I'd like a wooden mechanical hand for our range: a kit the buyer builds at home and then wears on the right hand and forearm, with four long fingers and a thumb that copy the wearer's own. We sell through toy, hobby and museum shops, about 3,000 a year. The shops hate batteries, tools and glue. They also want to hand over a spare piece when something snaps, not take the whole kit back. It should sell at about 45 euros, so it can't cost us more than 12 to make. Every piece has to lie flat in our 360 x 180 mm box.

It has to work, not just look good. A pull of 10 N on one finger should shut that digit, and people will pull all four fingers at once. The same 10 N goes for the thumb. I want at least 60 degrees of swing at the root of each finger and 45 at the thumb, with 100 N mm behind it, and the wearer's fingertip shouldn't have to travel more than 50 mm. It should pick up something of 100 g, and open by itself when you let go.

The fingers should reach at least 240 mm beyond the wearer's own fingertips, but keep the whole thing under 550 mm long and 350 g, because it hangs on one arm. Palms are up to 80 mm wide and 25 to 35 mm thick, fingertips up to 17 mm wide, thumbs up to 19. Please allow some adjustment for the length of the hand too. It's used indoors, and the wearer must be able to slip out of it without help.

## Design

**What 10 N at a fingertip has to buy**

Each finger must turn 60 degrees at its root with 100 N mm, from 10 N and at most 50 mm of travel. All four together put 40 N into the frame, and the wearer's palm must push back with the same 40 N. The thumb pulls from beside the hand, so its 10 N arrives high above whatever carries it. These three cases size the digits, the palm strap and the thumb's support.

**One sheet for nearly everything**

Cost and the shops' wish for spares both point to one material and one machine. I choose 3 mm birch plywood. With an arm plate of 3 mm too, the kit would weigh an estimated 280 g. The same outlines in 4 mm would weigh about 4/3 of that, some 370 g, which is over the limit. Only the arm plate, the strap's filling layers and pad hangers, the head of the thumb's beam and the core and foot journal of the thumb's axle are 4 mm.

The pieces are laser-cut. The joints need square holes of 2.8 x 2.9 mm, and even a 2 mm router bit would leave 1 mm radii in their corners. There are 70 different wooden shapes, so 3,000 kits a year don't justify a die for each. Holes are 0.2 mm under their tabs between cut edges and 0.1 mm across the sheet, and tabs and pegs have a 0.5 mm lead-in, to help the builder press them home by hand.

**A frame longer than its box**

A single plate from the cuff to the front of the frame would be 375 mm long, and the box takes 360. The frame is therefore an arm plate of 248 x 160 mm and a separate hand plate, joined by two upright rails 263 mm long. Three spines stand between the rails and carry the finger drives, and a knuckle plate closes them on top. Under the arm plate, 11 mm deep keels stiffen it, above all behind the rails.

**Ring, rocker and rod**

A ring tied straight to a rod would be simplest. On a 13 mm horn at the knuckle it gives 10 x 13 x 0.77 = 100 N mm when the finger is shut, with nothing left for friction. A cord over the joints does no better. At 13 mm radius it needs 35 mm of travel for both joints, starts with 130 N mm, and with a friction of 0.3 over 68 degrees of wrap keeps about 91.

So each ring pulls the top of a 60 mm rocker, and the rod is pinned at 23.5 mm. The rod gets 10 x 60 / 23.5 = 25.5 N, and the knuckle 25.5 x 13 x 0.77 = 255 N mm. Each wooden pivot takes about 25.5 x 0.3 x 2.5 = 19 N mm of that. The rocker leans from about 60 to 97 degrees, which moves the ring by up to 39 mm.

A second bar behind the rocker makes a parallelogram, which keeps the ring's arm at one slope. Without it the arm would flop on its pivot. The arm's cheeks can be pegged in two places 7 mm apart, for the length of the hand.

**Rings wider than their lanes**

A 17 mm fingertip needs an opening of 19 mm, and with its 2.5 mm rim the ring is 24 mm wide. The rockers stand 19.6 mm apart. Spreading them would widen the whole frame, so the rings splay outward instead, to a pitch of 24.8 mm. That leaves 0.8 mm between neighbours.

**Fingers that curl on one pull**

A stiff finger turning 68 degrees would only stand up. Each finger therefore has two crossed links of 55.5 and 51.5 mm, starting 11.7 mm apart at the knuckle and ending on two pegs in the tip. While the first link turns 68 degrees, the tip turns about 155 and closes toward the palm. When open, the tip's second peg lies 40 degrees off the line of its link, so the pull doesn't start at dead centre.

All four fingers share one link, one stay and one rod. Three lengths of rod tail make up the different distances to the rockers. A shop can cover every finger with few spares.

**Pivots from the same sheet**

Bought pins would add a supplier and a bag. Instead, 66 plywood pegs in five lengths hold the layers of digits and drives together. A pivot peg has a 4 x 3 mm body that turns on its corners in a 5.3 mm hole. The outer plates are pressed onto its shoulders, so the peg and not the builder sets the side play.

**The thumb, driven from beside the wrist**

The thumb's ring turns a crank on an upright axle, 52 mm from the axis. Two 17.5 mm levers under the plate pull a long beam between them, which works a 19 mm lever at the thumb. In the worst position, with the pull square to the crank, the thumb gets 10 x 52 / 17.1 x 0.945 x 14.5 = about 415 N mm.

The axle's tower stands on an outrigger of the arm plate, and the ring pulls about 70 mm above it. Bent across its face grain, three-ply birch bears only about a sixth of what it bears along it. The arm plate is therefore the one piece whose grain runs across its length, along the outrigger.

**Strap, cuff and return**

The strap is three full ovals with filling layers, 89 mm wide inside. Keys set the palm pad for a hand 24, 30 or 36 mm thick. Tabs in the thin arm plate alone would have to take the 40 N push, so the ovals are also halved into the rails. The cuff is four flat staves on four ribs, open on one side so that the arm comes free.

The only bought pieces are five rubber bands of 2 x 2 mm section, four on the rods and one on the thumb's beam. There are no cords or cables.

**Building and mending it**

The keels go into the arm plate. The finger drives are stacked layer by layer on the left rail, with its four shafts standing up, and the right rail closes the bank. Hand plate and knuckle plate follow, then fingers, rods, strap, thumb, tower, beam and cuff, and the bands last. Every joint is pressed or keyed, so a broken piece can be reached by taking its group apart.

**Check against the brief**

The model that follows still lacks the second layer on strap and rails that is called for below, and it must be in it before release.

- No glue or batteries: met, with pressed joints and rubber bands. No tools: to be tested, as nothing shows yet that a hand can press home a grip of 0.2 mm.
- Box of 360 x 180 mm: met. The longest piece is 263 mm, the widest 160.
- Length under 550 mm: met, 497 with the fingers open.
- Reach of 240 mm: met, at least 270 from the centre of the ring, which leaves 30 for the fingertip ahead of it.
- Mass under 350 g: 290 estimated, to be weighed. That is 280 in 3 mm, 12 more for the fourth millimetre on the arm plate's 170 cm², and 2 less for the low rails. Second layers on ovals and rails would add about 20, which makes some 310.
- Swing: met at the fingers, with at least 67 degrees. The thumb's link turns 45.0 + 1.6 = 46.6 on paper: the 1.6 come from the beam's head, which rises 4.8 mm on its way and so draws the lever 0.3 mm further. Play in three pivots can take about 2.2 degrees of that when the thumb is shut, but play at the knuckle lets the link open about 1.2 further. That leaves 45.6: to be tested. A lever shorter than 19 mm would turn the thumb further, but onto the index finger's rod.
- Travel under 50 mm: met, 39 at the fingers and about 43 at the thumb.
- 100 N mm at the root: not shown yet, 255 and about 415 before friction and band. At the fingers four pivots take up to 4 x 19 = 76, which leaves 179 less the band's pull. To be tested.
- 100 g: to be tested. On average the tip turns 2.3 times as fast as the link, so 1 N at its end asks for 55.5 + 2.3 x 52 = 175 N mm of the 255. Pinched between wood at a friction of 0.3, 100 g needs 1 / (2 x 0.3) = 1.7 N, so at least two fingers must share it.
- Fingertips and thumb: met, with openings of 19 and 21 mm.
- Palm: met on paper at 80 mm, and to be tested there. The strap is 89 mm wide inside, but ahead of it the rails stand 75 mm apart. Between them a hand would have 5 mm too little, so for 75 mm along the palm the rails stay 10 mm high, as they are under the strap, and only then rise to 15. The strap's floor holds the hand 11 mm up at the rails, so it lies above them. Between two pad settings a hand has up to 6 mm of slack.
- Length of the hand: met, two settings.
- Opens by itself, wearer slips out: to be tested on waxed pivots. Wax isn't in the kit yet, and the bands' pull must still be worked out against friction.
- 10 N on all four rings: not met with a safe margin, and to be tested. I estimate the strap and the rails under it at three quarters of their strength, reached at 13 to 14 N on each ring. People will pull harder, and snapped plywood cuts the hand, so ovals and rails must be doubled there with a second 3 mm layer. That should bring 0.75 / 2 = 0.38, but a doubled rail needs a wider slot in each oval, and the sloping floor above the slot thins from 5.9 to 4.6 mm. Two such ovals are only 2 x (4.6 / 5.9)² = 1.2 times as strong there as one is now. The joint between ovals and rails has to be worked out anew, and with it a longer strap with its pegs, keys and pad. Along the palm the low rails need that layer too: the rings pull 86 mm above the plate, which puts 40 x 86 / (2 x 3 x 10 x 10 / 6) = 34 MPa on the single rails, and would put 17 on doubled ones. On edge only two of the three plies run along the rail, so of the plywood's 65 MPa it bears some 65 x 2 / 3 = 43.
- 10 N on the thumb: to be tested. In 3 mm I estimate the outrigger at 0.7 to 0.8 of its strength, with the tower leaning some 5 degrees. It could snap beside the hand at 10 / 0.8 = 12.5 N, so the arm plate is 4 mm thick: 0.8 x 9 / 16 = 0.45, with a lean of about 5 x 27 / 64 = 2 degrees.
- Sale in toy shops: open. For children under 14 the kit must pass EN 71 and carry the CE mark, so the shops' age group has to be asked for.
- 12 euros: not costed; sheet and cutting time must be priced before release. One main sheet, one cutting process, wooden pivots and shared finger pieces serve it. The 258 wooden pieces, the second layers and an arm plate from the 4 mm sheet work against it.

Two weak spots remain in the fingers. With an object in the grip, pegs and rods are estimated to break at 40 to 50 N on one ring; an empty hand shuts on stops that spare them. Bending an open finger backward is worse. The tip reaches 44 mm past the link there and turns 2.1 times as fast, so 10 N at its end puts 10 x (55.5 + 2.1 x 44) / 10.9 = about 136 N on the stop and can break the knuckle's peg. That stays open: the link needs a stop further from the knuckle, even if the finger grows less slim.

design.py (build123d, millimetres) builds the pieces and their assembly, and ends with product, the parts list, where each made piece names the folder of its shop programs. Part 1 of 2:

FILE: design.py
"""Wearable mechanical hand: a kit of laser-cut birch plywood, pressed together without glue.

z runs from the cuff to the fingertips, x toward the thumb; heights (w = -y) rise out of the palm from the arm plate.
Every wooden piece is drawn flat, with its middle plane at z = 0.
"""
from collections import defaultdict
from math import acos, asin, atan2, cos, degrees, dist, hypot, radians, sin, tan

from build123d import *


# ---- Sheet and fits
T = 3
T_THICK = 4                     # the arm plate, the strap's inner layers, the beam's head, and the core and foot journal of the thumb's axle
PLAY = 0.2                      # between neighbouring layers, as much as the sheet's thickness strays
LAYER = T + PLAY
GRIP, FACE_GRIP = 0.2, 0.1      # a mortise is this much smaller than its tab or peg: between the cut edges, and across the sheet
PEG_W, SHOULDER = 4, 0.5        # a peg's body; the cheeks are pressed home on its shoulders, which keep the side play between them
SEAT = T / 2 + 1.5 * PLAY       # two layers that are pressed on between cheeks each lie against their own, this far from the middle
RUN = 0.3                       # running clearance of a peg
PIVOT_D = hypot(PEG_W, T) + RUN     # a peg turns on its corners
LEAD = 0.5                      # lead-in of pegs and tabs
BOSS = 4.75                     # radius of a link's end
SLIT = 2.2                      # the laser cuts no slot under 0.7 of the sheet
SLIT_THICK = 2.9                # the same in the thick sheet
KEY_W, KEY_HEAD = 7, 2.5
TAB_SHORT, TAB_LONG = 5, 10
TUSK, KEY_OVER = 4.5, 4         # wood beyond a tenon's key, and how far the key stands out
KEY_UNDER = -T_THICK - T / 2    # height of the keys that lie under the arm plate
HOOK_HALF, HOOK_BARB = 2, 3     # the hooks of the rubber bands
BAND = 2                        # side of a rubber band's section
CROSS_GRAIN = ("Arm plate",)    # its face grain runs across the arm, along the outrigger that the thumb's pull bends; other pieces have it lengthwise
RING_PULL, PAYLOAD = 10, 0.1

# ---- Frame: (x, z) in the plates, (z, height) in rails and spines
SPINE_PITCH = 6 * LAYER + 2 * PLAY      # a rocker runs free in its bay on the thickest sheet
RAIL_X = 2 * SPINE_PITCH
SPINE_H, SPINE_START, SPINE_END = 12, 238, 380
RAIL_H, RAIL_LOW, RAIL_START, RAIL_RISE, RAIL_RAMP, RAIL_STEP = 15, 10, 117, 215, 18, 257   # low under the strap and along the palm
RAIL_LAP = RAIL_LOW / 2         # strap and rails are halved together at this height, so that the rails take the wearer's push on the strap
PLATE_WAIST, PLATE_SEAM = 148, 248
CUFF_SHELF = ((-43, 142, 2), (-43, 121), (-56, 106, 2), (-56, 9, 2), (-46.5, 0, 2), (-30, 0, 5))
OUTRIGGER = ((56.5, 49), (63, 41, 3), (68, 35.6, 2), (105, 49, 2), (85, 76, 3), (45, 117), (45, 142, 2))
OUTRIGGER_WINDOWS = (((45, 107), (61.5, 90), (60, 78), (45, 86.5)), ((65.5, 85), (80.5, 69), (75, 68.5), (64.5, 75)),
                     ((45, 78), (58.5, 70), (57, 58), (45, 51.5)))
# Slanted windows under the forearm: right edge, left edge, fall between them, and each window's span at the right edge
THUMB_SIDE_LATTICE = (36, 4, 17, ((45, 52), (61, 77.5), (88, 104)))
CUFF_SIDE_LATTICE = (-4, -32, 14, ((25, 47), (56, 78), (87, 109)))
TRUSS_Z, TRUSS_PITCH, TRUSS_BAYS, TRUSS_BAR, TRUSS_FALL, TRUSS_X = 243, 20.5, 4, 7.5, 7, (4, 18)
BORDER_X, BORDER_Z, BORDER_PITCH = (24.2, 29.7), 150, 42
HAND_HALF, HAND_WINDOW, HAND_END = 43.5, 25.5, 375
HAND_SLIT_X, HAND_SLITS = 31.5, ((268, 281), (286, 299), (305, 316), (321, 336))
WRIST_TAB, ARM_TABS, HAND_TABS, SPINE_TABS = 128, (160, 195, 230), (275, 315, 355), (254, 365)
KNUCKLE_TABS = (332, 346, 372)
SHAFT_Z, SHAFT_PITCH, SHAFT_W, SHAFTS = 243, 11, 6.5, 4   # cross shafts under the rockers
KEEL_H, MID_KEEL_TABS = 11, (45, 105, 165, 225)
SIDE_KEEL_X, SIDE_KEEL_TABS = 38, (56.5, 110, 139)        # they tie outrigger and cuff to the rails
KNUCKLE_TOP, KNUCKLE_REAR, KNUCKLE_REAR_HALF = SPINE_H + T, 324, 41.5
KNUCKLE_EDGE = ((0, 389.5, 100), (-45, 386, 2), (-50.5, 377, 2), (-44.5, 329, 2))
KNUCKLE_WINDOW = ((22, 365), (25.8, 365), (27.5, 383), (22.5, 383))
KNUCKLE_SLOT, KNUCKLE_HOLES = (359, 366), ((0, 382), (-23.5, 359), (23.5, 359))
HITCH_Z, HITCH_BAR, HITCH_W = 343, 6, 7

# ---- Fingers, in the plane of each: (forward from the fork's heel, height)
FORK_Z, FORK_PITCH, FAN = 355, 23.5, 4
FORK_L, FORK_TOP, FORK_CROWN, FORK_CHIN = 58.5, 22.5, 25, 12.5
FORK_TABS, FORK_TAB = (6, 24), 6
KNUCKLE, STAY_PIVOT = (43, 21), (54, 17)
LINK_L, LINK_HALF, STAY_L = 55.5, 2.8, 51.5
HORN, HORN_ANGLE = 13, 58           # where the rod pulls the link; rod and cap stay above the fork's cheeks all the way
KNUCKLE_OPEN = 2
TIP_PIN = (8.5, 3.5)                # it lies 40 degrees off the stay's line when the finger is open
TIP_HEEL, TIP_PEG, TIP_END_PEG, TIP_FACE, TIP_MIDDLE = 13.5, 18, 7.5, 7.5, 2
TIP_LONG, TIP_SHORT, TIP_THUMB, THUMB_NOSE = 52, 41, 33, 5
TIP_SLOTS = {TIP_LONG: ((23.5, 33), (38.5, 39)), TIP_SHORT: ((23.5, 28),), TIP_THUMB: ()}
ROD_KEY, ROD_TAPER, ROD_HALF, ROD_SLIT = 11, 45, 3.75, (-84, -72)
ROD_DROP = BOSS - ROD_HALF
LAP_PEGS = (-92, -103)
ROD_SPAN = {1: 139, 2: 128, 3: 117}     # from eye to head, by the rocker's shaft
HOOK_DEPTH = 17
ROCKER_L, ROCKER_PIN, ROCKER_HALF, GUIDE_HALF = 60, 23.5, 5.5, 3.5
ROCKER_SHUT = 97                    # the rocker's lean when its heel lands on the shafts behind it
HEEL_L, HEEL_TIP, HEEL_ROOT = 2 * SHAFT_PITCH + 2.5, 4, 11
ROCKER_SLOTS = ((7, 13, 3), (30.5, 49, 4))  # from, to, width
ARM_SEAT, ARM_RISE, ARM_SHIFT = (-27.5, 4.5), 17, 7
ARM_PEG, ARM_L, ARM_HALF = 24, 51, 3.3
ARM_SLITS = ((5, 10), (14.5, 19), (29, 34.5), (39, 45))
RING_R, RING_RIM, RING_AT, RING_NOSE_R, RING_NOSE_AT = 12, 2.5, 23, 7, 12
RING_PITCH = 2 * RING_R + 0.8       # the rings splay outward, so that each passes its neighbours and their arms at any tilt
# Each finger: its rocker's shaft, its tip, the knuckle's angle, the ring's tilt, spacers under the rod's tail
FINGERS = {"little": (1, "Short", 10, 8, 1),
           "ring": (2, "Long", 11, 14, 0),
           "middle": (3, "Long", 23, -18, 0),
           "index": (3, "Short", 45, -14, 0)}

# ---- Thumb, in its plane: (backward from the inner bracket's nose, height)
THUMB_AT, THUMB_SKEW = (48, 345.5), 19
WING_EDGE, WING_FRONT, WING_REAR, OUTER_NOSE = 12, -38, 13, -15
WING_WINDOWS = (((-27, -9.3), (-17.5, -9.3), (-17.5, -4.5)), ((-10, -2.5), (7, -2.5), (7, 2), (-10, 2)))   # (backward, across)
THUMB_KNUCKLE, THUMB_PIVOT = (21.5, 17.5), (30, 24)
THUMB_LINK_L, THUMB_STAY_L, THUMB_POSE = 60.5, 58.9, 88.5
THUMB_OPEN = 84.5
THUMB_PIN, THUMB_PAD = (7.5, 6), 2.5    # the pin lies 54 degrees off the stay's line when the thumb is open; the pad stands this far off its joint
LEVER_TOP, LEVER_SLIT = (27, -4.5), (7, 20.5)
LEVER_DOWN, LEVER_PEG, LEVER_BEND = 19, 11.5, 162   # stay and lever reach down as a fork for the beam's head
INNER_TABS, OUTER_TABS, BRACKET_SLIT = (6.5,), (-8, 6.5), (-3, 2)
THUMB_HOOK, BEAM_HOOK, THUMB_BAND_W = 19, 142, 4.5
BEAM_HALF, BEAM_KNEE, BEAM_SLIT, BEAM_SLIT_PITCH = 4.7, 70, 13, 18
BEAM_NECK, HEAD_NECK, HEAD_TAB, HEAD_L, HEAD_HALF = 5, 5.5, 18, 29, 4

# ---- Thumb hub, in the plane of the arm plate: (x, z)
HUB = (79, 55.5)
TOWER_H, TOWER_TURN = 57, 20
SIDE_WALL_AT, WALL_FRONT, WALL_REAR, WALL_POST = 10.8, -8, 17, 4
WALL_WINDOWS = ((8, 16), (8, 26), (13.2, 10), (13.2, 21), (13.2, 32))
BACK_WALL_AT, BACK_WALL_HALF = 13.5, 14
DECK_TAB_AT, DECK_TAB, DECK_W, DECK_FRONT = 2, 8, 52.5, 10.5
JOURNAL_D, FOOT_JOURNAL_D, COLLAR_D = 13, 15, 17
WALL_TABS = (-5, (COLLAR_D + TAB_SHORT) / 2)    # the rear tab runs on under the plate, where it stops the throw lever
AXLE, AXLE_HEAD, AXLE_FINGERS = T_THICK + 2 * T, 7, 6   # a box carries the thumb's torque
AXLE_ROOM, CORE_L = 3 * PLAY, 13        # room for three sheets that all stray upward; the core only carries the upper journal
FINGER_GRIP = 0.08                      # takes the slack out of the box's joints
JOURNAL_PLAY = 0.5                      # wood on wood
CRANK_L, CRANK_ANGLE, CRANK_W, CRANK_BEND, CRANK_HALF = 46.5, 20, 44.5, 103, 5.5
CRANK_UNDER, CRANK_OVER = CRANK_W - SEAT - T / 2, CRANK_W + SEAT + T / 2
CRANK_PEG, CRANK_CHEEK_L, CRANK_CHEEK_HALF = 14.5, 36, 3.8
CRANK_SLITS, CRANK_CHEEK_SLITS = (25, 31.5, 38), ((5, 9.5), (19.5, 22), (26, 29.5))
THROW, THROW_ANGLE = 17.5, 151.2        # the levers under the plate that move the beam; the shut thumb stops just above the index finger's rod
THROW_SHUT = 180 + degrees(asin((COLLAR_D / 2 - BOSS) / THROW))     # its flank lies flat on the wall's tab
THROW_SEAT = -T_THICK - 2 * PLAY              # the upper lever is pressed home on the axle's shoulders, which keep the hub's end play; the lower one is pressed flush
THROW_W = THROW_SEAT - T - BEAM_NECK / 2
AXLE_FOOT = THROW_W - BEAM_NECK / 2 - T
THUMB_RING_R, THUMB_RING_ANGLE = 13, 156.5
THUMB_RING_ROOT, THUMB_RING_AT = (10.5, 0), (54, 24)    # the stem rises, so that the ring sweeps above strap and palm

# ---- Palm strap and cuff, across the arm: (x, height)
STRAP_Z, STRAP_PITCH = 123.5, T + T_THICK + 2 * PLAY
STRAP_OUT = ((44, 0), (54.5, 14), (54.5, 30), (45, 45), (23, 53))
STRAP_IN = ((20, 4), (44.5, 14), (44.5, 28), (38, 37), (21, 43))    # the floor follows the back of the hand, and is deep where it bridges the rails
STRAP_SLITS = (((49, 30), (44, 38)), ((39, 42), (33.5, 44)), ((28.5, 45.7), (23.5, 47.5)))
STRAP_PEGS = ((49.5, 16), (49.5, 24))
KNOB_X, KNOB_TOP = (5, 14), 57
STRAP_TAB_X, PAD_TAB_X = 28, 8
PAD_KEY, PAD_W, PAD_HALF, PAD_L = (9.5, 47), 35.5, 16.5, 22
PAD_STEP = 6                            # two keys set the pad for a hand 24, 30 (as drawn) or 36 thick
RIB_Z, RIB_PITCH, RIBS = 16, 29, 4
RIB_TAB_X, RIB_TAB, RIB_SLIT_X = -49, 8, -51
RIB_BACK = ((-33, 53, 25), (-47, 40.5, 25), (-54.5, 23, 25), (-56, 0), (-43, 0))
CUFF_AT, CUFF_R = (-14, 18.5), 30
STAVE_FIRST, STAVE_STEP, STAVES, STAVE_W, STAVE_OVER = 105.5, 27, 4, 14, 7.5
STAVE_SLIT_X, STAVE_JOG, STAVE_NOTCH, STAVE_END_SLIT = 2.2, 0.7, 1, 4.5


# ---- Linkage geometry
def polar(length, angle, start=(0, 0)):
    return start[0] + length * cos(radians(angle)), start[1] + length * sin(radians(angle))


def heading(a, b):
    return degrees(atan2(b[1] - a[1], b[0] - a[0]))


def elbow(a, from_a, b, from_b, side=1):
    """The point at these distances from a and b, left (1) or right (-1) of the line from a to b."""
    span = dist(a, b)
    return polar(from_a, heading(a, b) + side * degrees(acos((from_a ** 2 + span ** 2 - from_b ** 2) / (2 * from_a * span))), a)


def turned(point, angle):
    return polar(hypot(*point), heading((0, 0), point) + angle)


def phalanges(knuckle, link, pivot, stay, tip_pin, angle):
    """The crossed four-bar of a digit: the tip's joint, the tip's angle and the stay's angle."""
    joint = polar(link, angle, knuckle)
    pin = elbow(pivot, stay, joint, hypot(*tip_pin))
    return joint, heading(joint, pin) - heading((0, 0), tip_pin), heading(pivot, pin)


def thumb_phalanges(angle):
    return phalanges(THUMB_KNUCKLE, THUMB_LINK_L, THUMB_PIVOT, THUMB_STAY_L, THUMB_PIN, angle)


def open_stop(knuckle, pivot, angle):
    """The middle of the flat on a link that rests on the stay's peg when the digit is open."""
    along, across = polar(dist(knuckle, pivot), heading(knuckle, pivot) - angle)
    return along, across + PEG_W / 2


def shaft_z(shaft):
    return SHAFT_Z + shaft * SHAFT_PITCH


def tail_layer(packers):
    """The tail lies against the rod, or on the shoulders of longer pegs."""
    return -packers if packers else PLAY / LAYER


def finger_drive(fan, shaft, layer, angle):
    """The rod's head, the rod's angle and the rocker's angle at this knuckle angle."""
    head, rocker = polar(HORN, angle + HORN_ANGLE, KNUCKLE), 90
    for _ in range(40):     # the rocker's peg crosses the fanned plane of the rod at a slant
        z, w = polar(ROCKER_PIN, rocker, (shaft_z(shaft), SHAFT_W))
        pin = ((z - FORK_Z + layer * LAYER * sin(radians(fan))) / cos(radians(fan)), w)
        rocker += degrees((ROD_SPAN[shaft] - dist(pin, head)) / ROCKER_PIN)
    return head, heading(pin, head), rocker


def thumb_plan(back, across):
    """(x, z) of a point of the thumb; across counts toward the fingers."""
    return polar(across, 180 + THUMB_SKEW, polar(back, THUMB_SKEW - 90, THUMB_AT))


def beam_eye(angle):
    """Where the beam's head hangs between the thumb's stay and lever: (x, z) and height."""
    back, w = polar(LEVER_DOWN, thumb_phalanges(angle)[2] + LEVER_BEND, THUMB_PIVOT)
    return thumb_plan(back, -2 * LAYER), w


def hub_turn(angle):
    """How far the hub stands from its drawn place at this angle of the thumb."""
    return heading(HUB, elbow(HUB, THROW, beam_eye(angle)[0], BEAM_L)) % 360 - THROW_ANGLE


BEAM_FOOT = polar(THROW, THROW_ANGLE, HUB)
BEAM_L, BEAM_ANGLE = dist(BEAM_FOOT, beam_eye(THUMB_POSE)[0]), heading(BEAM_FOOT, beam_eye(THUMB_POSE)[0])
HEAD_W = beam_eye(THUMB_POSE)[1]
THUMB_ARM = round(hypot(*polar(CRANK_CHEEK_L, CRANK_BEND, (CRANK_L, 0))))
BAYS = [(k - 1.5) * SPINE_PITCH for k in range(4)]
SPLAYS = [(k + 0.5) * (RING_PITCH - SPINE_PITCH) - SEAT for k in range(2)]      # of the inner and the outer rings, from their arms
FORKS = [((k - 1.5) * FORK_PITCH, (k - 1.5) * FAN) for k in range(4)]
RIB_PLACES = [RIB_Z + k * RIB_PITCH for k in range(RIBS)]
OVAL_PLACES = [STRAP_Z + k * STRAP_PITCH for k in range(3)]
STAVE_ANGLES = [STAVE_FIRST + k * STAVE_STEP for k in range(STAVES)]
WALLS = {"left": 180, "right": 2 * TOWER_TURN, "back": TOWER_TURN - 90}


# ---- Features of a laser-cut outline; each works on the open sketch
def outline(*corners, mode=Mode.ADD):
    """A polygon; a third number rounds that corner."""
    with BuildSketch(mode=Mode.PRIVATE) as shape:
        Polygon(*[c[:2] for c in corners], align=None)
        for x, y, *radius in corners:
            if radius:
                fillet(shape.vertices().sort_by_distance((x, y, 0))[0], radius[0])
    add(shape.sketch, mode=mode)


def window(*corners):
    outline(*corners, mode=Mode.SUBTRACT)


def disc(radius, *centres, mode=Mode.ADD):
    with Locations(*centres):
        Circle(radius, mode=mode)


def bar(a, b, radius, radius_b=None, mode=Mode.ADD):
    """Two round ends and the tangents between them."""
    radius_b = radius_b or radius
    way = heading(a, b)
    spread = degrees(acos((radius - radius_b) / dist(a, b)))
    with BuildSketch(mode=Mode.PRIVATE) as shape:
        with BuildLine():
            ThreePointArc(polar(radius, way + spread, a), polar(radius, way + 180, a), polar(radius, way - spread, a))
            Line(polar(radius, way - spread, a), polar(radius_b, way - spread, b))
            ThreePointArc(polar(radius_b, way - spread, b), polar(radius_b, way, b), polar(radius_b, way + spread, b))
            Line(polar(radius_b, way + spread, b), polar(radius, way + spread, a))
        make_face()
    add(shape.sketch, mode=mode)


def slit(*points, width=SLIT):
    for a, b in zip(points, points[1:]):
        bar(a, b, width / 2, mode=Mode.SUBTRACT)


def mortises(*centres, length=T, angle=0, thickness=T):
    """Tight holes for pegs and tabs."""
    with Locations(*centres):
        Rectangle(length - GRIP, thickness - FACE_GRIP, rotation=angle, mode=Mode.SUBTRACT)


def slip_holes(*centres, length=PEG_W, angle=0):
    """A peg, shaft or key slides through these."""
    with Locations(*centres):
        Rectangle(length + PLAY, T + PLAY, rotation=angle, mode=Mode.SUBTRACT)


def pivots(*centres, diameter=PIVOT_D):
    disc(diameter / 2, *centres, mode=Mode.SUBTRACT)


def tabs(*roots, length, toward, height=T):
    """Tabs with a lead-in."""
    half = length / 2
    for root in roots:
        corners = (-1, -half), (height - LEAD, -half), (height, LEAD - half), (height, half - LEAD), (height - LEAD, half), (-1, half)
        outline(*[polar(y, toward + 90, polar(x, toward, root)) for x, y in corners])


def tenon(x, length):
    """It runs through the arm plate, and a key under the plate locks it"""
    half, end = length / 2, KEY_UNDER - T / 2 - TUSK
    outline(*[(x + a, b) for a, b in both_sides([(half, 1), (half, end + LEAD), (half - LEAD, end)])])
    mortises((x, KEY_UNDER))


def shaft_holes():
    slip_holes(*[(shaft_z(k), SHAFT_W) for k in range(SHAFTS)])


def trunnion(half_span, neck, neck_half, width=PEG_W):
    """A T-shaped head at the origin, whose ends turn in two cheeks; the neck runs along +x."""
    pin = width / 2
    outline(*both_edges([(neck, neck_half), (pin, neck_half), (pin, half_span - LEAD), (pin - LEAD, half_span), (LEAD - pin, half_span), (-pin, half_span - LEAD)]))


def hook(x, root, throat, way):
    """A post from height root to throat, with a barb toward -x beyond it; way is 1 upward and -1 downward."""
    barb, end = x - HOOK_HALF - HOOK_BARB, throat + way * HOOK_BARB
    outline((x - HOOK_HALF, root), (x - HOOK_HALF, throat), (barb, throat, 0.5), (barb, end, 1.5), (x + HOOK_HALF, end, 2), (x + HOOK_HALF, root))


def both_sides(half):
    return [*half, *[(-x, *rest) for x, *rest in reversed(half)]]


def both_edges(half):
    return [*half, *[(x, -y, *rest) for x, y, *rest in reversed(half)]]


def stack(layers):
    return layers * LAYER - PLAY


# ---- Pegs, keys and spacers
def make_peg(length, width=PEG_W):
    """A tenon for a cheek at each end."""
    end, tongue = length / 2, width / 2 - SHOULDER
    quarter = [(end, tongue - LEAD), (end - LEAD, tongue), (end - T, tongue), (end - T, width / 2)]
    with BuildPart() as part:
        with BuildSketch():
            outline(*both_edges(both_sides(quarter)))
        extrude(amount=T / 2, both=True)
    return part.part


def make_peg_2():
    """It pins two layers face to face, and is pressed flush."""
    with BuildPart() as part:
        with BuildSketch() as sketch:
            Rectangle(2 * T, T)
            chamfer(sketch.vertices(), LEAD)
        extrude(amount=T / 2, both=True)
    return part.part


def make_peg_3():
    return make_peg(stack(3))


def make_peg_4():
    return make_peg(stack(4))


def make_peg_5():
    return make_peg(stack(5))


def make_peg_6():
    """The thumb's pivot; its head keeps the lever on"""
    end, tongue = stack(6) / 2, PEG_W / 2 - SHOULDER
    head = -end - PLAY
    with BuildPart() as part:
        with BuildSketch():
            outline(*both_edges([(end, tongue - LEAD), (end - LEAD, tongue), (end - T, tongue), (end - T, PEG_W / 2),
                                 (head, PEG_W / 2), (head, BOSS), (head - KEY_HEAD, BOSS, 1)]))
        extrude(amount=T / 2, both=True)
    return part.part


def make_rod_key():
    return make_peg(stack(4), KEY_W)


def make_strap_peg():
    return make_peg(2 * STRAP_PITCH + T)


def make_key(length, neck=T):
    """It is pushed in up to its head, which begins at the origin"""
    shank = [(-length, T / 2 - LEAD), (LEAD - length, T / 2)] + [(-T, T / 2), (LEAD - T, neck / 2)] * (neck > T)
    with BuildPart() as part:
        with BuildSketch():
            outline(*both_edges([*shank, (0, neck / 2), (0, KEY_W / 2), (KEY_HEAD, KEY_W / 2, 1)]))
        extrude(amount=T / 2, both=True)
    return part.part


def make_rib_key():
    return make_key(T + KEY_OVER)


def make_strap_key():
    return make_key(2 * STRAP_PITCH + T + KEY_OVER)


def make_pad_key():
    """Only its neck is tight, so that two fingers can draw it to set the pad."""
    return make_key(2 * STRAP_PITCH + T, T + PLAY + GRIP)


def make_cross_shaft():
    """Rockers, guide bars and spines slide onto it; only its head is tight, in the left rail"""
    end, half, head = RAIL_X + T / 2, PEG_W / 2, (PEG_W + PLAY + GRIP) / 2
    with BuildPart() as part:
        with BuildSketch():
            outline(*both_edges([(end, half - LEAD), (end - LEAD, half), (T - end, half), (T - LEAD - end, head), (-end, head)]))
        extrude(amount=T / 2, both=True)
    return part.part


def make_spacer():
    """A loose washer on a peg's body."""
    with BuildPart() as part:
        with BuildSketch():
            Circle(BOSS)
            pivots((0, 0))
        extrude(amount=T / 2, both=True)
    return part.part


# ---- Frame
def make_arm_plate():
    edge = RAIL_X + T / 2
    with BuildPart() as part:
        with BuildSketch():
            outline(*CUFF_SHELF, *OUTRIGGER, *both_sides([(edge, PLATE_WAIST), (edge, PLATE_SEAM)]))
            for corners in OUTRIGGER_WINDOWS:
                window(*corners)
            for right, left, fall, spans in (THUMB_SIDE_LATTICE, CUFF_SIDE_LATTICE):
                for rear, front in spans:
                    window((right, front), (right, rear), (left, rear - fall), (left, front - fall))
            # herringbone truss and slit borders behind the hand
            for side in (-1, 1):
                (middle, rim), span = [x * side for x in TRUSS_X], TRUSS_PITCH - TRUSS_BAR
                for z in [TRUSS_Z - bay * TRUSS_PITCH for bay in range(TRUSS_BAYS)]:
                    window((rim, z), (middle, z - TRUSS_FALL), (middle, z - TRUSS_FALL - span), (rim, z - span))
                inner, outer = [x * side for x in BORDER_X]
                for z in (BORDER_Z, BORDER_Z + BORDER_PITCH):
                    slit((outer, z + 2), (outer, z + 13.5), width=SLIT_THICK)
                    slit((inner, z), (inner, z + 6.5), width=SLIT_THICK)
                    slit((inner, z + 12), (inner, z + 17), (outer, z + 20), (outer, z + 26.5), width=SLIT_THICK)
                    slit((inner, z + 24), (inner, z + 36), width=SLIT_THICK)
                    slit((outer, z + 32), (outer, z + 38.5), width=SLIT_THICK)
                for x in (inner, outer):
                    slit((x, BORDER_Z + 2 * BORDER_PITCH + 2), (x, PLATE_SEAM - 5), width=SLIT_THICK)
                with Locations(*[(RAIL_X * side, z) for z in ARM_TABS]):
                    Rectangle(T, TAB_LONG - GRIP, mode=Mode.SUBTRACT)
                mortises((RAIL_X * side, WRIST_TAB), length=TAB_LONG, angle=90)
                mortises(*[(STRAP_TAB_X * side, z) for z in OVAL_PLACES], length=TAB_LONG)
            mortises(*[(RIB_TAB_X, z) for z in RIB_PLACES], length=RIB_TAB)
            mortises(*both_sides([(SIDE_KEEL_X, z) for z in SIDE_KEEL_TABS]), *[(0, z) for z in MID_KEEL_TABS], length=TAB_SHORT, angle=90)
            # seat of the thumb hub
            pivots(HUB, diameter=FOOT_JOURNAL_D + JOURNAL_PLAY)
            for wall, rearward in (("left", 90), ("right", -90)):
                foot, way = polar(SIDE_WALL_AT, WALLS[wall], HUB), WALLS[wall] + rearward
                mortises(*[polar(t, way, foot) for t in WALL_TABS], length=TAB_SHORT, angle=way)
            with Locations(polar(BACK_WALL_AT + T / 2, WALLS["back"], HUB)):    # the back wall stands flush, in an open notch
                Rectangle(TAB_LONG - GRIP, 2 * T, rotation=TOWER_TURN, mode=Mode.SUBTRACT)
        extrude(amount=T_THICK / 2, both=True)
    return part.part


def make_hand_plate():
    with BuildPart() as part:
        with BuildSketch():
            outline(*both_sides([(HAND_HALF, PLATE_SEAM + PLAY, 2), (HAND_HALF, HAND_END, 2), (HAND_WINDOW + 2, HAND_END), (HAND_WINDOW - 2, SPINE_TABS[1] + 6)]))
            window(*both_sides([(HAND_WINDOW, SPINE_TABS[0] + 8, 2), (HAND_WINDOW, SPINE_TABS[1] - 6, 2)]))
            for side in (-1, 1):
                mortises(*[(RAIL_X * side, z) for z in HAND_TABS], length=TAB_LONG, angle=90)
                for rear, front in HAND_SLITS:
                    slit((HAND_SLIT_X * side, rear), (HAND_SLIT_X * side, front))
            mortises(*[(k * SPINE_PITCH, z) for k in (-1, 0, 1) for z in SPINE_TABS], length=TAB_SHORT, angle=90)
        extrude(amount=T / 2, both=True)
    return part.part


def make_rail():
    slot = (T - FACE_GRIP) / 2
    with BuildPart() as part:
        with BuildSketch():
            outline((RAIL_START, 0), (SPINE_END - 5, 0), (SPINE_END, 5), (SPINE_END, SPINE_H), (RAIL_STEP + 3, SPINE_H),
                    (RAIL_STEP, RAIL_H, 2), (RAIL_RISE + RAIL_RAMP, RAIL_H, 3), (RAIL_RISE, RAIL_LOW), (RAIL_START, RAIL_LOW, 3))
            tabs(*[(z, 0) for z in (WRIST_TAB, *ARM_TABS, *HAND_TABS)], length=TAB_LONG, toward=-90)
            tabs(*[(z, SPINE_H) for z in KNUCKLE_TABS], length=TAB_SHORT, toward=90)
            shaft_holes()
            for z in OVAL_PLACES:   # a tight slot with a lead-in for each of the strap's ovals
                window(*[(z + a, w) for a, w in both_sides([(slot, RAIL_LAP), (slot, RAIL_LOW - LEAD), (slot + LEAD, RAIL_LOW)])])
        extrude(amount=T / 2, both=True)
    return part.part


def make_spine(top_tabs=KNUCKLE_TABS[:2]):
    with BuildPart() as part:
        with BuildSketch():
            outline((SPINE_START, 0), (SPINE_END - 5, 0), (SPINE_END, 5), (SPINE_END, SPINE_H), (SPINE_START, SPINE_H, 4))
            tabs(*[(z, 0) for z in SPINE_TABS], length=TAB_SHORT, toward=-90)
            tabs(*[(z, SPINE_H) for z in top_tabs], length=TAB_SHORT, toward=90)
            shaft_holes()
        extrude(amount=T / 2, both=True)
    return part.part


def make_middle_spine():
    return make_spine(KNUCKLE_TABS)


def make_keel(places=MID_KEEL_TABS):
    rear, front = places[0] - TAB_SHORT, places[-1] + TAB_SHORT
    with BuildPart() as part:
        with BuildSketch():
            outline((rear, 0), (rear, -KEEL_H, 4), (front, -KEEL_H, 4), (front, 0))
            tabs(*[(z, 0) for z in places], length=TAB_SHORT, toward=90)
        extrude(amount=T / 2, both=True)
    return part.part


def make_side_keel():
    return make_keel(SIDE_KEEL_TABS)


def make_knuckle_plate():
    with BuildPart() as part:
        with BuildSketch():
            wing = thumb_plan(WING_REAR, 3 * LAYER), (*thumb_plan(WING_REAR, -WING_EDGE), 2), (*thumb_plan(WING_FRONT, -WING_EDGE), 2)
            outline((-KNUCKLE_REAR_HALF, KNUCKLE_REAR), (KNUCKLE_REAR_HALF, KNUCKLE_REAR), *wing, *KNUCKLE_EDGE)
            for x in BAYS:      # a bar to hitch each band to, between a notch and a window
                half, rear = HITCH_W / 2, HITCH_Z - HITCH_BAR / 2
                window(*[(x + a, b) for a, b in both_sides([(6.5, KNUCKLE_REAR - 1), (half, KNUCKLE_REAR + 8), (half, rear)])])
                with Locations((x, HITCH_Z + HITCH_BAR)):
                    Rectangle(HITCH_W, HITCH_BAR, mode=Mode.SUBTRACT)
            mortises(*[(k * SPINE_PITCH, z) for k in range(-2, 3) for z in KNUCKLE_TABS[:2 if k % 2 else 3]], length=TAB_SHORT, angle=90)
            for x, fan in FORKS:
                mortises(*[polar(k * LAYER, -fan, polar(s, 90 - fan, (x, FORK_Z))) for s in FORK_TABS for k in (-2, 2)], length=FORK_TAB, angle=90 - fan)
            mortises(*[thumb_plan(s, 2 * LAYER) for s in INNER_TABS], *[thumb_plan(s, -2 * LAYER) for s in OUTER_TABS], length=KEY_W, angle=90 + THUMB_SKEW)
            for corners in WING_WINDOWS:
                window(*[thumb_plan(*c) for c in corners])
            for side in (-1, 1):
                window(*[(x * side, z) for x, z in KNUCKLE_WINDOW])
            slit(*[(0, z) for z in KNUCKLE_SLOT])
            with Locations(*KNUCKLE_HOLES):
                Rectangle(T, 4, mode=Mode.SUBTRACT)
        extrude(amount=T / 2, both=True)
    return part.part


# ---- Fingers
def make_fork_cheek():
    with BuildPart() as part:
        with BuildSketch():
            outline((0, KNUCKLE_TOP), (36, KNUCKLE_TOP), (40, FORK_CHIN), (FORK_L, FORK_CHIN, 4), (FORK_L, 21.5, 3),
                    (49, FORK_CROWN, 5), (39, FORK_CROWN, 5), (33, FORK_TOP, 5), (3, FORK_TOP, 2), (0, 19))
            tabs(*[(s, KNUCKLE_TOP) for s in FORK_TABS], length=FORK_TAB, toward=-90)
            mortises(KNUCKLE, STAY_PIVOT, angle=KNUCKLE_OPEN + 90)
        extrude(amount=T / 2, both=True)
    return part.part


def make_finger_link():
    horn, end, (stop, flat) = polar(HORN, HORN_ANGLE), (LINK_L, 0), open_stop(KNUCKLE, STAY_PIVOT, KNUCKLE_OPEN)
    with BuildPart() as part:
        with BuildSketch():
            bar((0, 0), horn, BOSS)
            # the lower edge rests on the stay's peg when the finger is open
            outline((0, flat), (stop + 5, flat, 20), (28, -3.2, 20), (LINK_L, -LINK_HALF), (LINK_L, LINK_HALF), (22, 4.5, 12), polar(BOSS - 0.2, 45, horn), horn)
            disc(BOSS, end)
            pivots((0, 0), horn, end)
        extrude(amount=T / 2, both=True)
    return part.part


def stay_outline(length):
    """The link that crosses the first; its end is bowed round the tip's rear peg."""
    outline((0, -3.5), (length - 22, -2.8, 30), (length - 8, -2, 15), (length, -2.5), (length, 3.2), (length - 10, 3.6, 30), (0, 3.5))
    disc(BOSS, (0, 0), (length, 0))
    pivots((0, 0), (length, 0))


def make_finger_stay():
    with BuildPart() as part:
        with BuildSketch():
            stay_outline(STAY_L)
        extrude(amount=T / 2, both=True)
    return part.part


def tip_outline(length, lift):
    """A fingertip, from its back round to its gripping side."""
    back, face = (-1, TIP_FACE) if length > TIP_THUMB else (-4, THUMB_NOSE)
    corners = (0.6 * length, -5.2, 40), (length, back, 3), (length, face, 3), (TIP_HEEL + 1.5, TIP_FACE), (3, TIP_FACE, 6), (-5, 3, 3)
    outline((-5, -4.8, 4), *[(x, y + lift, *r) for x, y, *r in corners])


def pad_pegs(length, lift=0):
    return (TIP_PEG, TIP_MIDDLE + lift), (length - TIP_END_PEG, TIP_MIDDLE + lift)


def make_tip_cheek(length, pin=TIP_PIN, lift=0, holes=mortises):
    with BuildPart() as part:
        with BuildSketch():
            tip_outline(length, lift)
            holes((0, 0), pin, *pad_pegs(length, lift))
            for start, end in TIP_SLOTS[length]:
                slit((start, TIP_MIDDLE), (end, TIP_MIDDLE), width=3.5)
        extrude(amount=T / 2, both=True)
    return part.part


def make_tip_core(length, lift=0):
    with BuildPart() as part:
        with BuildSketch():
            tip_outline(length, lift)
            # room for the ends of link and stay
            window((-6, -6), (TIP_HEEL, -6), (TIP_HEEL, TIP_MIDDLE + lift), (TIP_HEEL + 1.5, TIP_FACE + lift), (-6, TIP_FACE + lift + 1))
            mortises(*pad_pegs(length, lift), length=PEG_W)
        extrude(amount=T / 2, both=True)
    return part.part


def make_long_tip_cheek():
    return make_tip_cheek(TIP_LONG)


def make_long_tip_core():
    return make_tip_core(TIP_LONG)


def make_short_tip_cheek():
    return make_tip_cheek(TIP_SHORT)


def make_short_tip_core():
    return make_tip_core(TIP_SHORT)


def make_rod():
    """Deep at its head, where the link pulls two layers to one side."""
    rear = (LAP_PEGS[1], -ROD_DROP)
    with BuildPart() as part:
        with BuildSketch():
            outline((0, -BOSS), (0, BOSS), (-ROD_KEY - 6, BOSS, 20), (-ROD_TAPER, ROD_HALF - ROD_DROP, 20), (rear[0], ROD_HALF - ROD_DROP), (rear[0], -BOSS))
            disc(BOSS, (0, 0), *[(x, -ROD_DROP) for x in LAP_PEGS])
            mortises((0, 0), *[(x, -ROD_DROP) for x in LAP_PEGS])
            mortises((-ROD_KEY, 0), length=KEY_W - 2 * SHOULDER)
            slit(*[(x, -ROD_DROP) for x in ROD_SLIT])
        extrude(amount=T / 2, both=True)
    return part.part


def make_rod_cap():
    with BuildPart() as part:
        with BuildSketch():
            bar((-ROD_KEY - 1.5, 0), (0, 0), BOSS)
            mortises((0, 0))
            mortises((-ROD_KEY, 0), length=KEY_W - 2 * SHOULDER)
        extrude(amount=T / 2, both=True)
    return part.part


def make_rod_tail(shaft):
    eye, front, rear = (-ROD_SPAN[shaft], 0), *[(x, -ROD_DROP) for x in LAP_PEGS]
    with BuildPart() as part:
        with BuildSketch():
            bar(eye, rear, BOSS + 0.25, BOSS)
            bar(rear, front, BOSS)
            hook(front[0], -ROD_DROP, -HOOK_DEPTH - BAND, -1)
            mortises(front, rear)
            pivots(eye, diameter=PIVOT_D + T * tan(radians(1.5 * FAN)))
            if dist(eye, rear) > 20:
                slit(polar(7, heading(eye, rear), eye), polar(6, heading(rear, eye), rear))
        extrude(amount=T / 2, both=True)
    return part.part


def make_long_tail():
    return make_rod_tail(1)


def make_medium_tail():
    return make_rod_tail(2)


def make_short_tail():
    return make_rod_tail(3)


def make_rocker_plate():
    with BuildPart() as part:
        with BuildSketch():
            outline((0, -ROCKER_HALF), (ROCKER_L + 1, -ROCKER_HALF, 4), (ROCKER_L + 5, -2, 2), (ROCKER_L + 5, 2, 2), (ROCKER_L + 1, ROCKER_HALF, 4), (0, ROCKER_HALF))
            Circle(ROCKER_HALF)
            # the heel takes a squeeze into the frame when the finger is shut
            heel = (0, 0), (-HEEL_L, 0, 0.5), (-HEEL_L, HEEL_TIP, 2), (0, HEEL_ROOT)
            outline(*[(*turned((z, w + T / 2), -ROCKER_SHUT), *r) for z, w, *r in heel])
            pivots((0, 0))
            mortises((ROCKER_PIN, 0), (ROCKER_L, 0), angle=90)
            for start, end, width in ROCKER_SLOTS:
                slit((start, 0), (end, 0), width=width)
        extrude(amount=T / 2, both=True)
    return part.part


def make_guide_bar():
    """With the rocker it makes a parallelogram, which keeps the ring arm at one slope."""
    with BuildPart() as part:
        with BuildSketch():
            bar((0, 0), (ROCKER_L, 0), GUIDE_HALF)
            disc(BOSS, (0, 0), (ROCKER_L, 0))
            pivots((0, 0))
            mortises((ROCKER_L, 0))
        extrude(amount=T / 2, both=True)
    return part.part


def arm_point(along):
    return polar(along, 180 - ARM_RISE, ARM_SEAT)


def arm_settings():
    """Two places for the cheeks' pegs, to suit the length of the hand"""
    mortises(*[arm_point(at - shift) for at in (0, ARM_PEG) for shift in (0, ARM_SHIFT)], length=PEG_W, angle=-ARM_RISE)


def make_arm_core():
    with BuildPart() as part:
        with BuildSketch():
            bar((0, 0), arm_point(ARM_PEG), ROCKER_HALF, BOSS)
            outline((3, 0), (-3, -11, 3), (-12, -11, 3), (-20, -2.5, 8), polar(4, -90, arm_point(8)), arm_point(8))
            pivots((0, 0), (-SHAFT_PITCH, 0))
            arm_settings()
        extrude(amount=T / 2, both=True)
    return part.part


def make_arm_liner():
    """The arm's second middle layer, which makes room for a wide neck on the ring."""
    with BuildPart() as part:
        with BuildSketch():
            bar(arm_point(-ARM_SHIFT), arm_point(ARM_PEG), BOSS)
            arm_settings()
        extrude(amount=T / 2, both=True)
    return part.part


def make_arm_cheek(peg=ARM_PEG, length=ARM_L, half=ARM_HALF, eye=BOSS, dashes=ARM_SLITS):
    with BuildPart() as part:
        with BuildSketch():
            bar((0, 0), (length, 0), half)
            disc(half + 1, (0, 0), (peg, 0))
            disc(eye, (length, 0))
            mortises((0, 0), (peg, 0))
            pivots((length, 0))
            for start, end in dashes:
                slit((start, 0), (end, 0))
        extrude(amount=T / 2, both=True)
    return part.part


def make_finger_ring(splay=SPLAYS[0]):
    """Its slim trunnions hang loose in the cheeks."""
    nose, centre = (RING_NOSE_AT, splay * RING_NOSE_AT / RING_AT), (RING_AT, splay)
    with BuildPart() as part:
        with BuildSketch():
            bar(nose, centre, RING_NOSE_R, RING_R)
            trunnion(stack(4) / 2, RING_NOSE_AT - RING_RIM, stack(2) / 2, T)
            bar(nose, centre, RING_NOSE_R - RING_RIM - 0.5, RING_R - RING_RIM, mode=Mode.SUBTRACT)
        extrude(amount=T / 2, both=True)
    return part.part


def make_outer_ring():
    return make_finger_ring(SPLAYS[1])


# ---- Thumb
def make_thumb_bracket(nose, places, inner):
    with BuildPart() as part:
        with BuildSketch():
            outline((nose, KNUCKLE_TOP), (THUMB_KNUCKLE[0], KNUCKLE_TOP), THUMB_PIVOT, polar(BOSS - 0.2, 100, THUMB_PIVOT), (10, 22.5, 20), (nose, 21.5, 3))
            bar(THUMB_KNUCKLE, THUMB_PIVOT, BOSS)
            if inner:
                outline((THUMB_HOOK - HOOK_HALF, THUMB_KNUCKLE[1]), (THUMB_HOOK - HOOK_HALF, 8), (THUMB_HOOK + HOOK_HALF, 8), (THUMB_PIVOT[0], 20))
                hook(THUMB_HOOK, 9, THUMB_BAND_W - BAND / 2 - 0.5, -1)
            else:
                slit(*[(s, KNUCKLE_TOP + 3.5) for s in BRACKET_SLIT])
            tabs(*[(s, KNUCKLE_TOP) for s in places], length=KEY_W, toward=-90)
            mortises(THUMB_KNUCKLE, angle=THUMB_OPEN - 90)
            mortises(THUMB_PIVOT, length=T if inner else PEG_W, angle=THUMB_OPEN - 90)
        extrude(amount=T / 2, both=True)
    return part.part


def make_inner_bracket():
    return make_thumb_bracket(0, INNER_TABS, True)


def make_outer_bracket():
    return make_thumb_bracket(OUTER_NOSE, OUTER_TABS, False)


def make_thumb_link():
    stop, flat = open_stop(THUMB_KNUCKLE, THUMB_PIVOT, THUMB_OPEN)
    with BuildPart() as part:
        with BuildSketch():
            # the lobe rests on the stay's peg when the thumb is open
            outline((0, -4), (stop - 2.5, flat), (stop + 3, flat, 5), (20, -3.2, 20), (THUMB_LINK_L, -LINK_HALF), (THUMB_LINK_L, LINK_HALF), (0, 3.2))
            disc(BOSS, (0, 0), (THUMB_LINK_L, 0))
            pivots((0, 0), (THUMB_LINK_L, 0))
        extrude(amount=T / 2, both=True)
    return part.part


def make_thumb_spacer():
    """It floats on both pegs between stay and link. Each of them covers one of its ends in every pose, so it can't slide into the other's way"""
    pivot = (dist(THUMB_KNUCKLE, THUMB_PIVOT), 0)
    with BuildPart() as part:
        with BuildSketch():
            bar((0, 0), pivot, BOSS)
            slip_holes((0, 0), pivot, angle=THUMB_OPEN - 90 - heading(THUMB_KNUCKLE, THUMB_PIVOT))
        extrude(amount=T / 2, both=True)
    return part.part


def lever_foot():
    """One prong of the fork that the beam's head turns in; a peg above the head and one at the top hold the two together."""
    eye = polar(LEVER_DOWN, LEVER_BEND)
    bar((0, 0), eye, BOSS)
    pivots((0, 0), eye)
    mortises(LEVER_TOP)
    mortises(polar(LEVER_PEG, LEVER_BEND), angle=LEVER_BEND + 90)


def make_thumb_stay():
    with BuildPart() as part:
        with BuildSketch():
            stay_outline(THUMB_STAY_L)
            bar((LEVER_TOP[0] - 14, -0.5), LEVER_TOP, 2, BOSS)
            lever_foot()
        extrude(amount=T / 2, both=True)
    return part.part


def make_thumb_lever():
    with BuildPart() as part:
        with BuildSketch():
            bar((0, 0), LEVER_TOP, BOSS + 0.75, BOSS)
            slit(*[polar(along, heading((0, 0), LEVER_TOP)) for along in LEVER_SLIT])
            lever_foot()
        extrude(amount=T / 2, both=True)
    return part.part


def make_thumb_tip_cheek():
    return make_tip_cheek(TIP_THUMB, THUMB_PIN, THUMB_PAD)


def make_thumb_tip_middle():
    """It floats on the pegs between link and stay, and so pinches neither."""
    return make_tip_cheek(TIP_THUMB, THUMB_PIN, THUMB_PAD, slip_holes)


def make_thumb_tip_core():
    return make_tip_core(TIP_THUMB, THUMB_PAD)


def make_beam_head():
    """It lies flat on the beam's tab and takes up the thumb's skew: its trunnions stand square in stay and lever"""
    way = BEAM_ANGLE - 90 - THUMB_SKEW
    shoulder = HEAD_TAB - TAB_LONG / 2
    body = (HEAD_L, HEAD_HALF, 3), (HEAD_L, -HEAD_HALF, 3), (shoulder, -HEAD_HALF, 8)
    with BuildPart() as part:
        with BuildSketch():
            trunnion(stack(3) / 2, HEAD_NECK, T / 2, T)
            outline((HEAD_NECK, T / 2), *[(*turned((x, y), way), r) for x, y, r in body], (HEAD_NECK, -T / 2))
            mortises(polar(HEAD_TAB, way), length=TAB_LONG, angle=way)
        extrude(amount=T_THICK / 2, both=True)
    return part.part


def beam_level(along):
    """Height of the beam's middle above its trunnion: level under the outrigger, then rising to the seat of its head."""
    return max(along - BEAM_KNEE, 0) / (BEAM_L - HEAD_L - BEAM_KNEE) * (HEAD_W - T_THICK / 2 - BEAM_HALF - THROW_W)


def make_beam():
    seat, end = BEAM_L - HEAD_L, BEAM_L - HEAD_TAB + TAB_LONG
    level, neck = beam_level(seat), BEAM_NECK / 2 - 1.5 * PLAY
    with BuildPart() as part:
        with BuildSketch():
            trunnion(neck + T, 9, neck)
            outline((7, -BEAM_HALF, 1.5), (BEAM_KNEE, -BEAM_HALF, 200), (seat, level - BEAM_HALF), (end, level - BEAM_HALF, 6),
                    (end, level + BEAM_HALF), (seat, level + BEAM_HALF), (BEAM_KNEE, BEAM_HALF, 200), (7, BEAM_HALF, 1.5))
            tabs((BEAM_L - HEAD_TAB, level + BEAM_HALF), length=TAB_LONG, toward=90, height=T_THICK)
            hook(BEAM_HOOK, beam_level(BEAM_HOOK), THUMB_BAND_W - THROW_W + BAND / 2 + 0.5, 1)
            for start in range(BEAM_SLIT_PITCH, int(seat) - BEAM_SLIT, BEAM_SLIT_PITCH):
                slit(*[(along, beam_level(along)) for along in (start, start + BEAM_SLIT)])
        extrude(amount=T / 2, both=True)
    return part.part


# ---- Thumb hub
def make_side_wall():
    """Open toward the front like a C; the crank swings into the notch under its upper jaw."""
    under, over, throat = CRANK_UNDER - JOURNAL_PLAY, CRANK_OVER + JOURNAL_PLAY, 11.5
    with BuildPart() as part:
        with BuildSketch():
            outline((WALL_FRONT, 0), (WALL_REAR, 0), (WALL_REAR, TOWER_H, 3), (WALL_FRONT, TOWER_H, 2), (WALL_FRONT, over + 3), (-4.5, over),
                    (throat, over), (throat, under), (WALL_POST, under, 1), (WALL_POST, 11, 2), (0, 7), (WALL_FRONT, 7, 2))
            tabs((WALL_TABS[0], 0), length=TAB_SHORT, toward=-90)
            tabs((WALL_TABS[1], 0), length=TAB_SHORT, toward=-90, height=LAYER + T_THICK + LEAD)
            mortises((DECK_TAB_AT, DECK_W), length=DECK_TAB)
            with Locations(*WALL_WINDOWS):
                Rectangle(2.8, 7, mode=Mode.SUBTRACT)
        extrude(amount=T / 2, both=True)
    return part.part


def make_back_wall():
    with BuildPart() as part:
        with BuildSketch():
            outline(*both_sides([(BACK_WALL_HALF, 0), (BACK_WALL_HALF, TOWER_H, 2)]))
            tabs((0, 0), length=TAB_LONG, toward=-90)
            mortises((0, DECK_W), length=DECK_TAB)
            with Locations((0, 25)), GridLocations(8, 14, 3, 3):
                Rectangle(4.5, 10, mode=Mode.SUBTRACT)
        extrude(amount=T / 2, both=True)
    return part.part


def make_hub_deck():
    """Drawn square to the back wall; the side walls close in toward the front."""
    inside, back = SIDE_WALL_AT - T / 2, BACK_WALL_AT - T / 2
    half = lambda y: (inside - y * sin(radians(TOWER_TURN))) / cos(radians(TOWER_TURN))
    with BuildPart() as part:
        with BuildSketch():
            outline(*both_sides([(half(-back), -back), (half(DECK_FRONT), DECK_FRONT)]))
            for side in (-1, 1):
                out = 90 - side * (90 - TOWER_TURN)
                tabs(polar(DECK_TAB_AT, out - side * 90, polar(inside, out)), length=DECK_TAB, toward=out)
                window((11 * side, -10), (5.5 * side, -10), (9.3 * side, -5.5))
            tabs((0, -back), length=DECK_TAB, toward=-90)
            pivots((0, 0), diameter=JOURNAL_D + JOURNAL_PLAY)
        extrude(amount=T / 2, both=True)
    return part.part


def axle_hole(grip=GRIP, step=0):
    """A cross for the tongues of the four walls, each a step wider to one side. It grips only their cut edges, so the sheet's thickness doesn't count."""
    reach = (AXLE + AXLE_ROOM) / 2
    for angle in (0, 90, 180, 270):
        with Locations(turned((step / 2, reach / 2), angle)):
            Rectangle(T_THICK + step - grip, reach, rotation=angle, mode=Mode.SUBTRACT)


def make_axle_core():
    """Drawn along its height; the head stands on the crank and carries the upper journal."""
    foot, top, core, head = CRANK_OVER - CORE_L, DECK_W + T / 2, T_THICK / 2, AXLE_HEAD / 2
    with BuildPart() as part:
        with BuildSketch():
            outline(*both_edges([(foot, core - LEAD), (foot + LEAD, core), (CRANK_OVER, core), (CRANK_OVER, head), (top - LEAD, head), (top, head - LEAD)]))
        extrude(amount=T_THICK / 2, both=True)
    return part.part

def make_axle_wall():
    """Its fingers lock into both neighbours between collar and crank; its tongues run through the discs and levers."""
    start, end, tongue = PLAY + T, CRANK_UNDER, T_THICK / 2
    pitch = (end - start) / AXLE_FINGERS
    with BuildPart() as part:
        with BuildSketch():
            with Locations(((AXLE_FOOT + CRANK_OVER) / 2, 0)):
                strip = Rectangle(CRANK_OVER - AXLE_FOOT, T_THICK)
            chamfer(strip.vertices(), LEAD)
            # the throw lever's shoulder, and above it a lead-in to the collar's seat
            land = tongue + SHOULDER
            outline((THROW_SEAT, 0), (THROW_SEAT, land), (0, land), (LEAD, land + LEAD), (start, land + LEAD), (start, 0))
            for k in range(AXLE_FINGERS):
                side, low, high = (-1) ** k, max(start + k * pitch - FINGER_GRIP / 4, start), min(start + (k + 1) * pitch + FINGER_GRIP / 4, end)
                outline((low, 0), (low, side * (tongue + T)), (high, side * (tongue + T)), (high, 0))
        extrude(amount=T / 2, both=True)
    return part.part


def make_journal():
    with BuildPart() as part:
        with BuildSketch():
            Circle(JOURNAL_D / 2)
            mortises((0, 0), length=AXLE_HEAD, thickness=T_THICK)
        extrude(amount=T / 2, both=True)
    return part.part


def make_collar(diameter=COLLAR_D, grip=GRIP, step=SHOULDER + LEAD, thickness=T):
    with BuildPart() as part:
        with BuildSketch():
            Circle(diameter / 2)
            axle_hole(grip, step)
        extrude(amount=thickness / 2, both=True)
    return part.part


def make_foot_journal():
    """A slip fit, which spares its thin rim; collar and throw lever shut it in."""
    return make_collar(FOOT_JOURNAL_D, -PLAY, SHOULDER, T_THICK)


def make_throw_lever():
    pin = polar(THROW, THROW_ANGLE - CRANK_ANGLE)
    with BuildPart() as part:
        with BuildSketch():
            bar((0, 0), pin, COLLAR_D / 2, BOSS)
            axle_hole()
            pivots(pin)
        extrude(amount=T / 2, both=True)
    return part.part


def make_crank():
    bend = (CRANK_L, 0)
    with BuildPart() as part:
        with BuildSketch():
            Circle(COLLAR_D / 2)
            edge = [(0, CRANK_HALF - 1), (17, CRANK_HALF - 1, 5), (22, CRANK_HALF, 5), (CRANK_L, CRANK_HALF)]
            outline(*both_edges(edge))
            disc(CRANK_HALF, bend)
            bar(bend, polar(CRANK_PEG, CRANK_BEND, bend), CRANK_CHEEK_HALF + 1)
            axle_hole()
            mortises(bend, polar(CRANK_PEG, CRANK_BEND, bend), length=PEG_W, angle=CRANK_BEND)
            for x in CRANK_SLITS:
                slit((x, 2), (x - 0.5, 0), (x + 0.3, -2))
        extrude(amount=T / 2, both=True)
    return part.part


def make_crank_cheek():
    return make_arm_cheek(CRANK_PEG, CRANK_CHEEK_L, CRANK_CHEEK_HALF, CRANK_HALF, CRANK_CHEEK_SLITS)


def make_thumb_ring():
    stem = lambda along: polar(along, heading(THUMB_RING_ROOT, THUMB_RING_AT), THUMB_RING_ROOT)
    with BuildPart() as part:
        with BuildSketch():
            bar(THUMB_RING_ROOT, stem(24), 4.5, 5.5)
            bar(stem(24), THUMB_RING_AT, 5.5, THUMB_RING_R)
            trunnion(stack(4) / 2, THUMB_RING_ROOT[0], stack(2) / 2, PEG_W - PLAY)
            bar(stem(30), THUMB_RING_AT, 4, THUMB_RING_R - RING_RIM, mode=Mode.SUBTRACT)
            slit(stem(5), stem(20))
        extrude(amount=T / 2, both=True)
    return part.part


# ---- Palm strap
def make_strap_oval(peg=T):
    with BuildPart() as part:
        with BuildSketch():
            outline(*both_sides([STRAP_OUT[0], *[(*c, 3) for c in STRAP_OUT[1:]]]))
            window(*both_sides([(*c, 3) for c in STRAP_IN]))
            for side in (-1, 1):
                tenon(STRAP_TAB_X * side, TAB_LONG)
            with Locations((-RAIL_X, 0), (RAIL_X, 0)):
                Rectangle(T + 2 * PLAY, 2 * (RAIL_LAP + PLAY), mode=Mode.SUBTRACT)
            mortises(*both_sides(STRAP_PEGS), length=peg, angle=90)
            slip_holes(*both_sides([PAD_KEY]), length=T)
            for side in (-1, 1):
                for ends in STRAP_SLITS:
                    slit(*[(x * side, w) for x, w in ends])
        extrude(amount=T / 2, both=True)
    return part.part


def make_middle_oval():
    return make_strap_oval(PEG_W)


def make_strap_half():
    """Its nose guides the pad's hanger."""
    nose, top = KNOB_X[1] + PLAY, STRAP_OUT[-1][1]
    with BuildPart() as part:
        with BuildSketch():
            outline((46.5, 7), (54, 14, 3), (54, 29.5, 3), (44, 43.5, 3), (*STRAP_OUT[-1], 3), (nose, top, 1), (nose, STRAP_IN[-1][1], 1),
                    *[(*c, 3) for c in reversed(STRAP_IN[1:])], (41.5, 11))
            mortises(*STRAP_PEGS, length=PEG_W, angle=90)
        extrude(amount=T_THICK / 2, both=True)
    return part.part


def make_pad_hanger():
    """It slides between the ovals, pushed by its two knobs; each knob has a hole for each setting of the pad."""
    (inner, outer), foot = KNOB_X, PAD_W + T / 2
    yoke = PAD_KEY[1] + 1
    with BuildPart() as part:
        with BuildSketch():
            outline(*both_sides([(inner, yoke, 1), (inner, KNOB_TOP, 1), (outer, KNOB_TOP, 1), (outer, foot)]))
            tabs((-PAD_TAB_X, foot), (PAD_TAB_X, foot), length=TAB_SHORT, toward=-90)
            slip_holes(*both_sides([(PAD_KEY[0], PAD_KEY[1] + k * PAD_STEP) for k in (-1, 0, 1)]), length=T)
        extrude(amount=T_THICK / 2, both=True)
    return part.part


def make_palm_pad():
    with BuildPart() as part:
        with BuildSketch():
            RectangleRounded(2 * PAD_HALF, PAD_L, 2.5)
            mortises(*[(x, z) for x in (-PAD_TAB_X, PAD_TAB_X) for z in (-STRAP_PITCH / 2, STRAP_PITCH / 2)], length=TAB_SHORT, thickness=T_THICK)
        extrude(amount=T / 2, both=True)
    return part.part


# ---- Cuff: four flat, slit staves on four ribs
def make_cuff_rib():
    seat = (CUFF_R + T) / cos(radians(STAVE_STEP / 2))
    corners = [polar(seat, a + STAVE_STEP / 2, CUFF_AT) for a in STAVE_ANGLES]
    nose = polar(STAVE_W / 2 - 1, STAVE_FIRST - 90, polar(CUFF_R + T, STAVE_FIRST, CUFF_AT))
    with BuildPart() as part:
        with BuildSketch():
            outline(*reversed(corners), nose, (*polar(5, STAVE_FIRST, nose), 2), *RIB_BACK)
            tenon(RIB_TAB_X, RIB_TAB)
            for angle in STAVE_ANGLES:
                tabs(polar(CUFF_R + T, angle, CUFF_AT), length=TAB_SHORT, toward=angle + 180)
            slit((RIB_SLIT_X, 9), (RIB_SLIT_X, 17))
        extrude(amount=T / 2, both=True)
    return part.part


def make_cuff_stave(seams=(-1, 1)):
    """Three slit fields, one between each two ribs; the edges that meet a neighbour are notched into windows."""
    half, reach = STAVE_W / 2, RIB_PITCH / 2 - 5
    rear, middle, front = [z + RIB_PITCH / 2 for z in RIB_PLACES[:3]]
    with BuildPart() as part:
        with BuildSketch():
            outline(*both_sides([(half, RIB_PLACES[0] - STAVE_OVER, 1.5), (half, RIB_PLACES[-1] + STAVE_OVER, 1.5)]))
            mortises(*[(0, z) for z in RIB_PLACES], length=TAB_SHORT)
            for side in (-1, 1):
                x = side * STAVE_SLIT_X
                for z, way in ((rear, -1), (front, 1)):
                    jog = z - way * side * 2     # each slit steps aside before its neighbour follows, which keeps the web's width
                    slit((x - STAVE_JOG, z - way * reach), (x - STAVE_JOG, jog - way), (x + STAVE_JOG, jog + way), (x + STAVE_JOG, z + way * reach))
                slit((x, middle - 4.5), (x, middle + 4.5))
                for end in (-1, 1):
                    slit((x, middle + end * (reach - 1)), (x, middle + end * (reach + 0.5)))
            for z in (RIB_PLACES[0] - STAVE_END_SLIT, RIB_PLACES[-1] + STAVE_END_SLIT):
                slit((-STAVE_SLIT_X, z), (STAVE_SLIT_X, z))
            for side in seams:
                for start, end in ((rear + side, rear + side * reach), (middle - reach, middle + reach), (front - side, front - side * reach)):
                    start, end = sorted((start, end))
                    window((side * (half + 1), start - 2), (side * (half - STAVE_NOTCH), start), (side * (half - STAVE_NOTCH), end), (side * (half + 1), end + 2))
        extrude(amount=T / 2, both=True)
    return part.part


def make_top_stave():
    return make_cuff_stave(seams=(-1,))
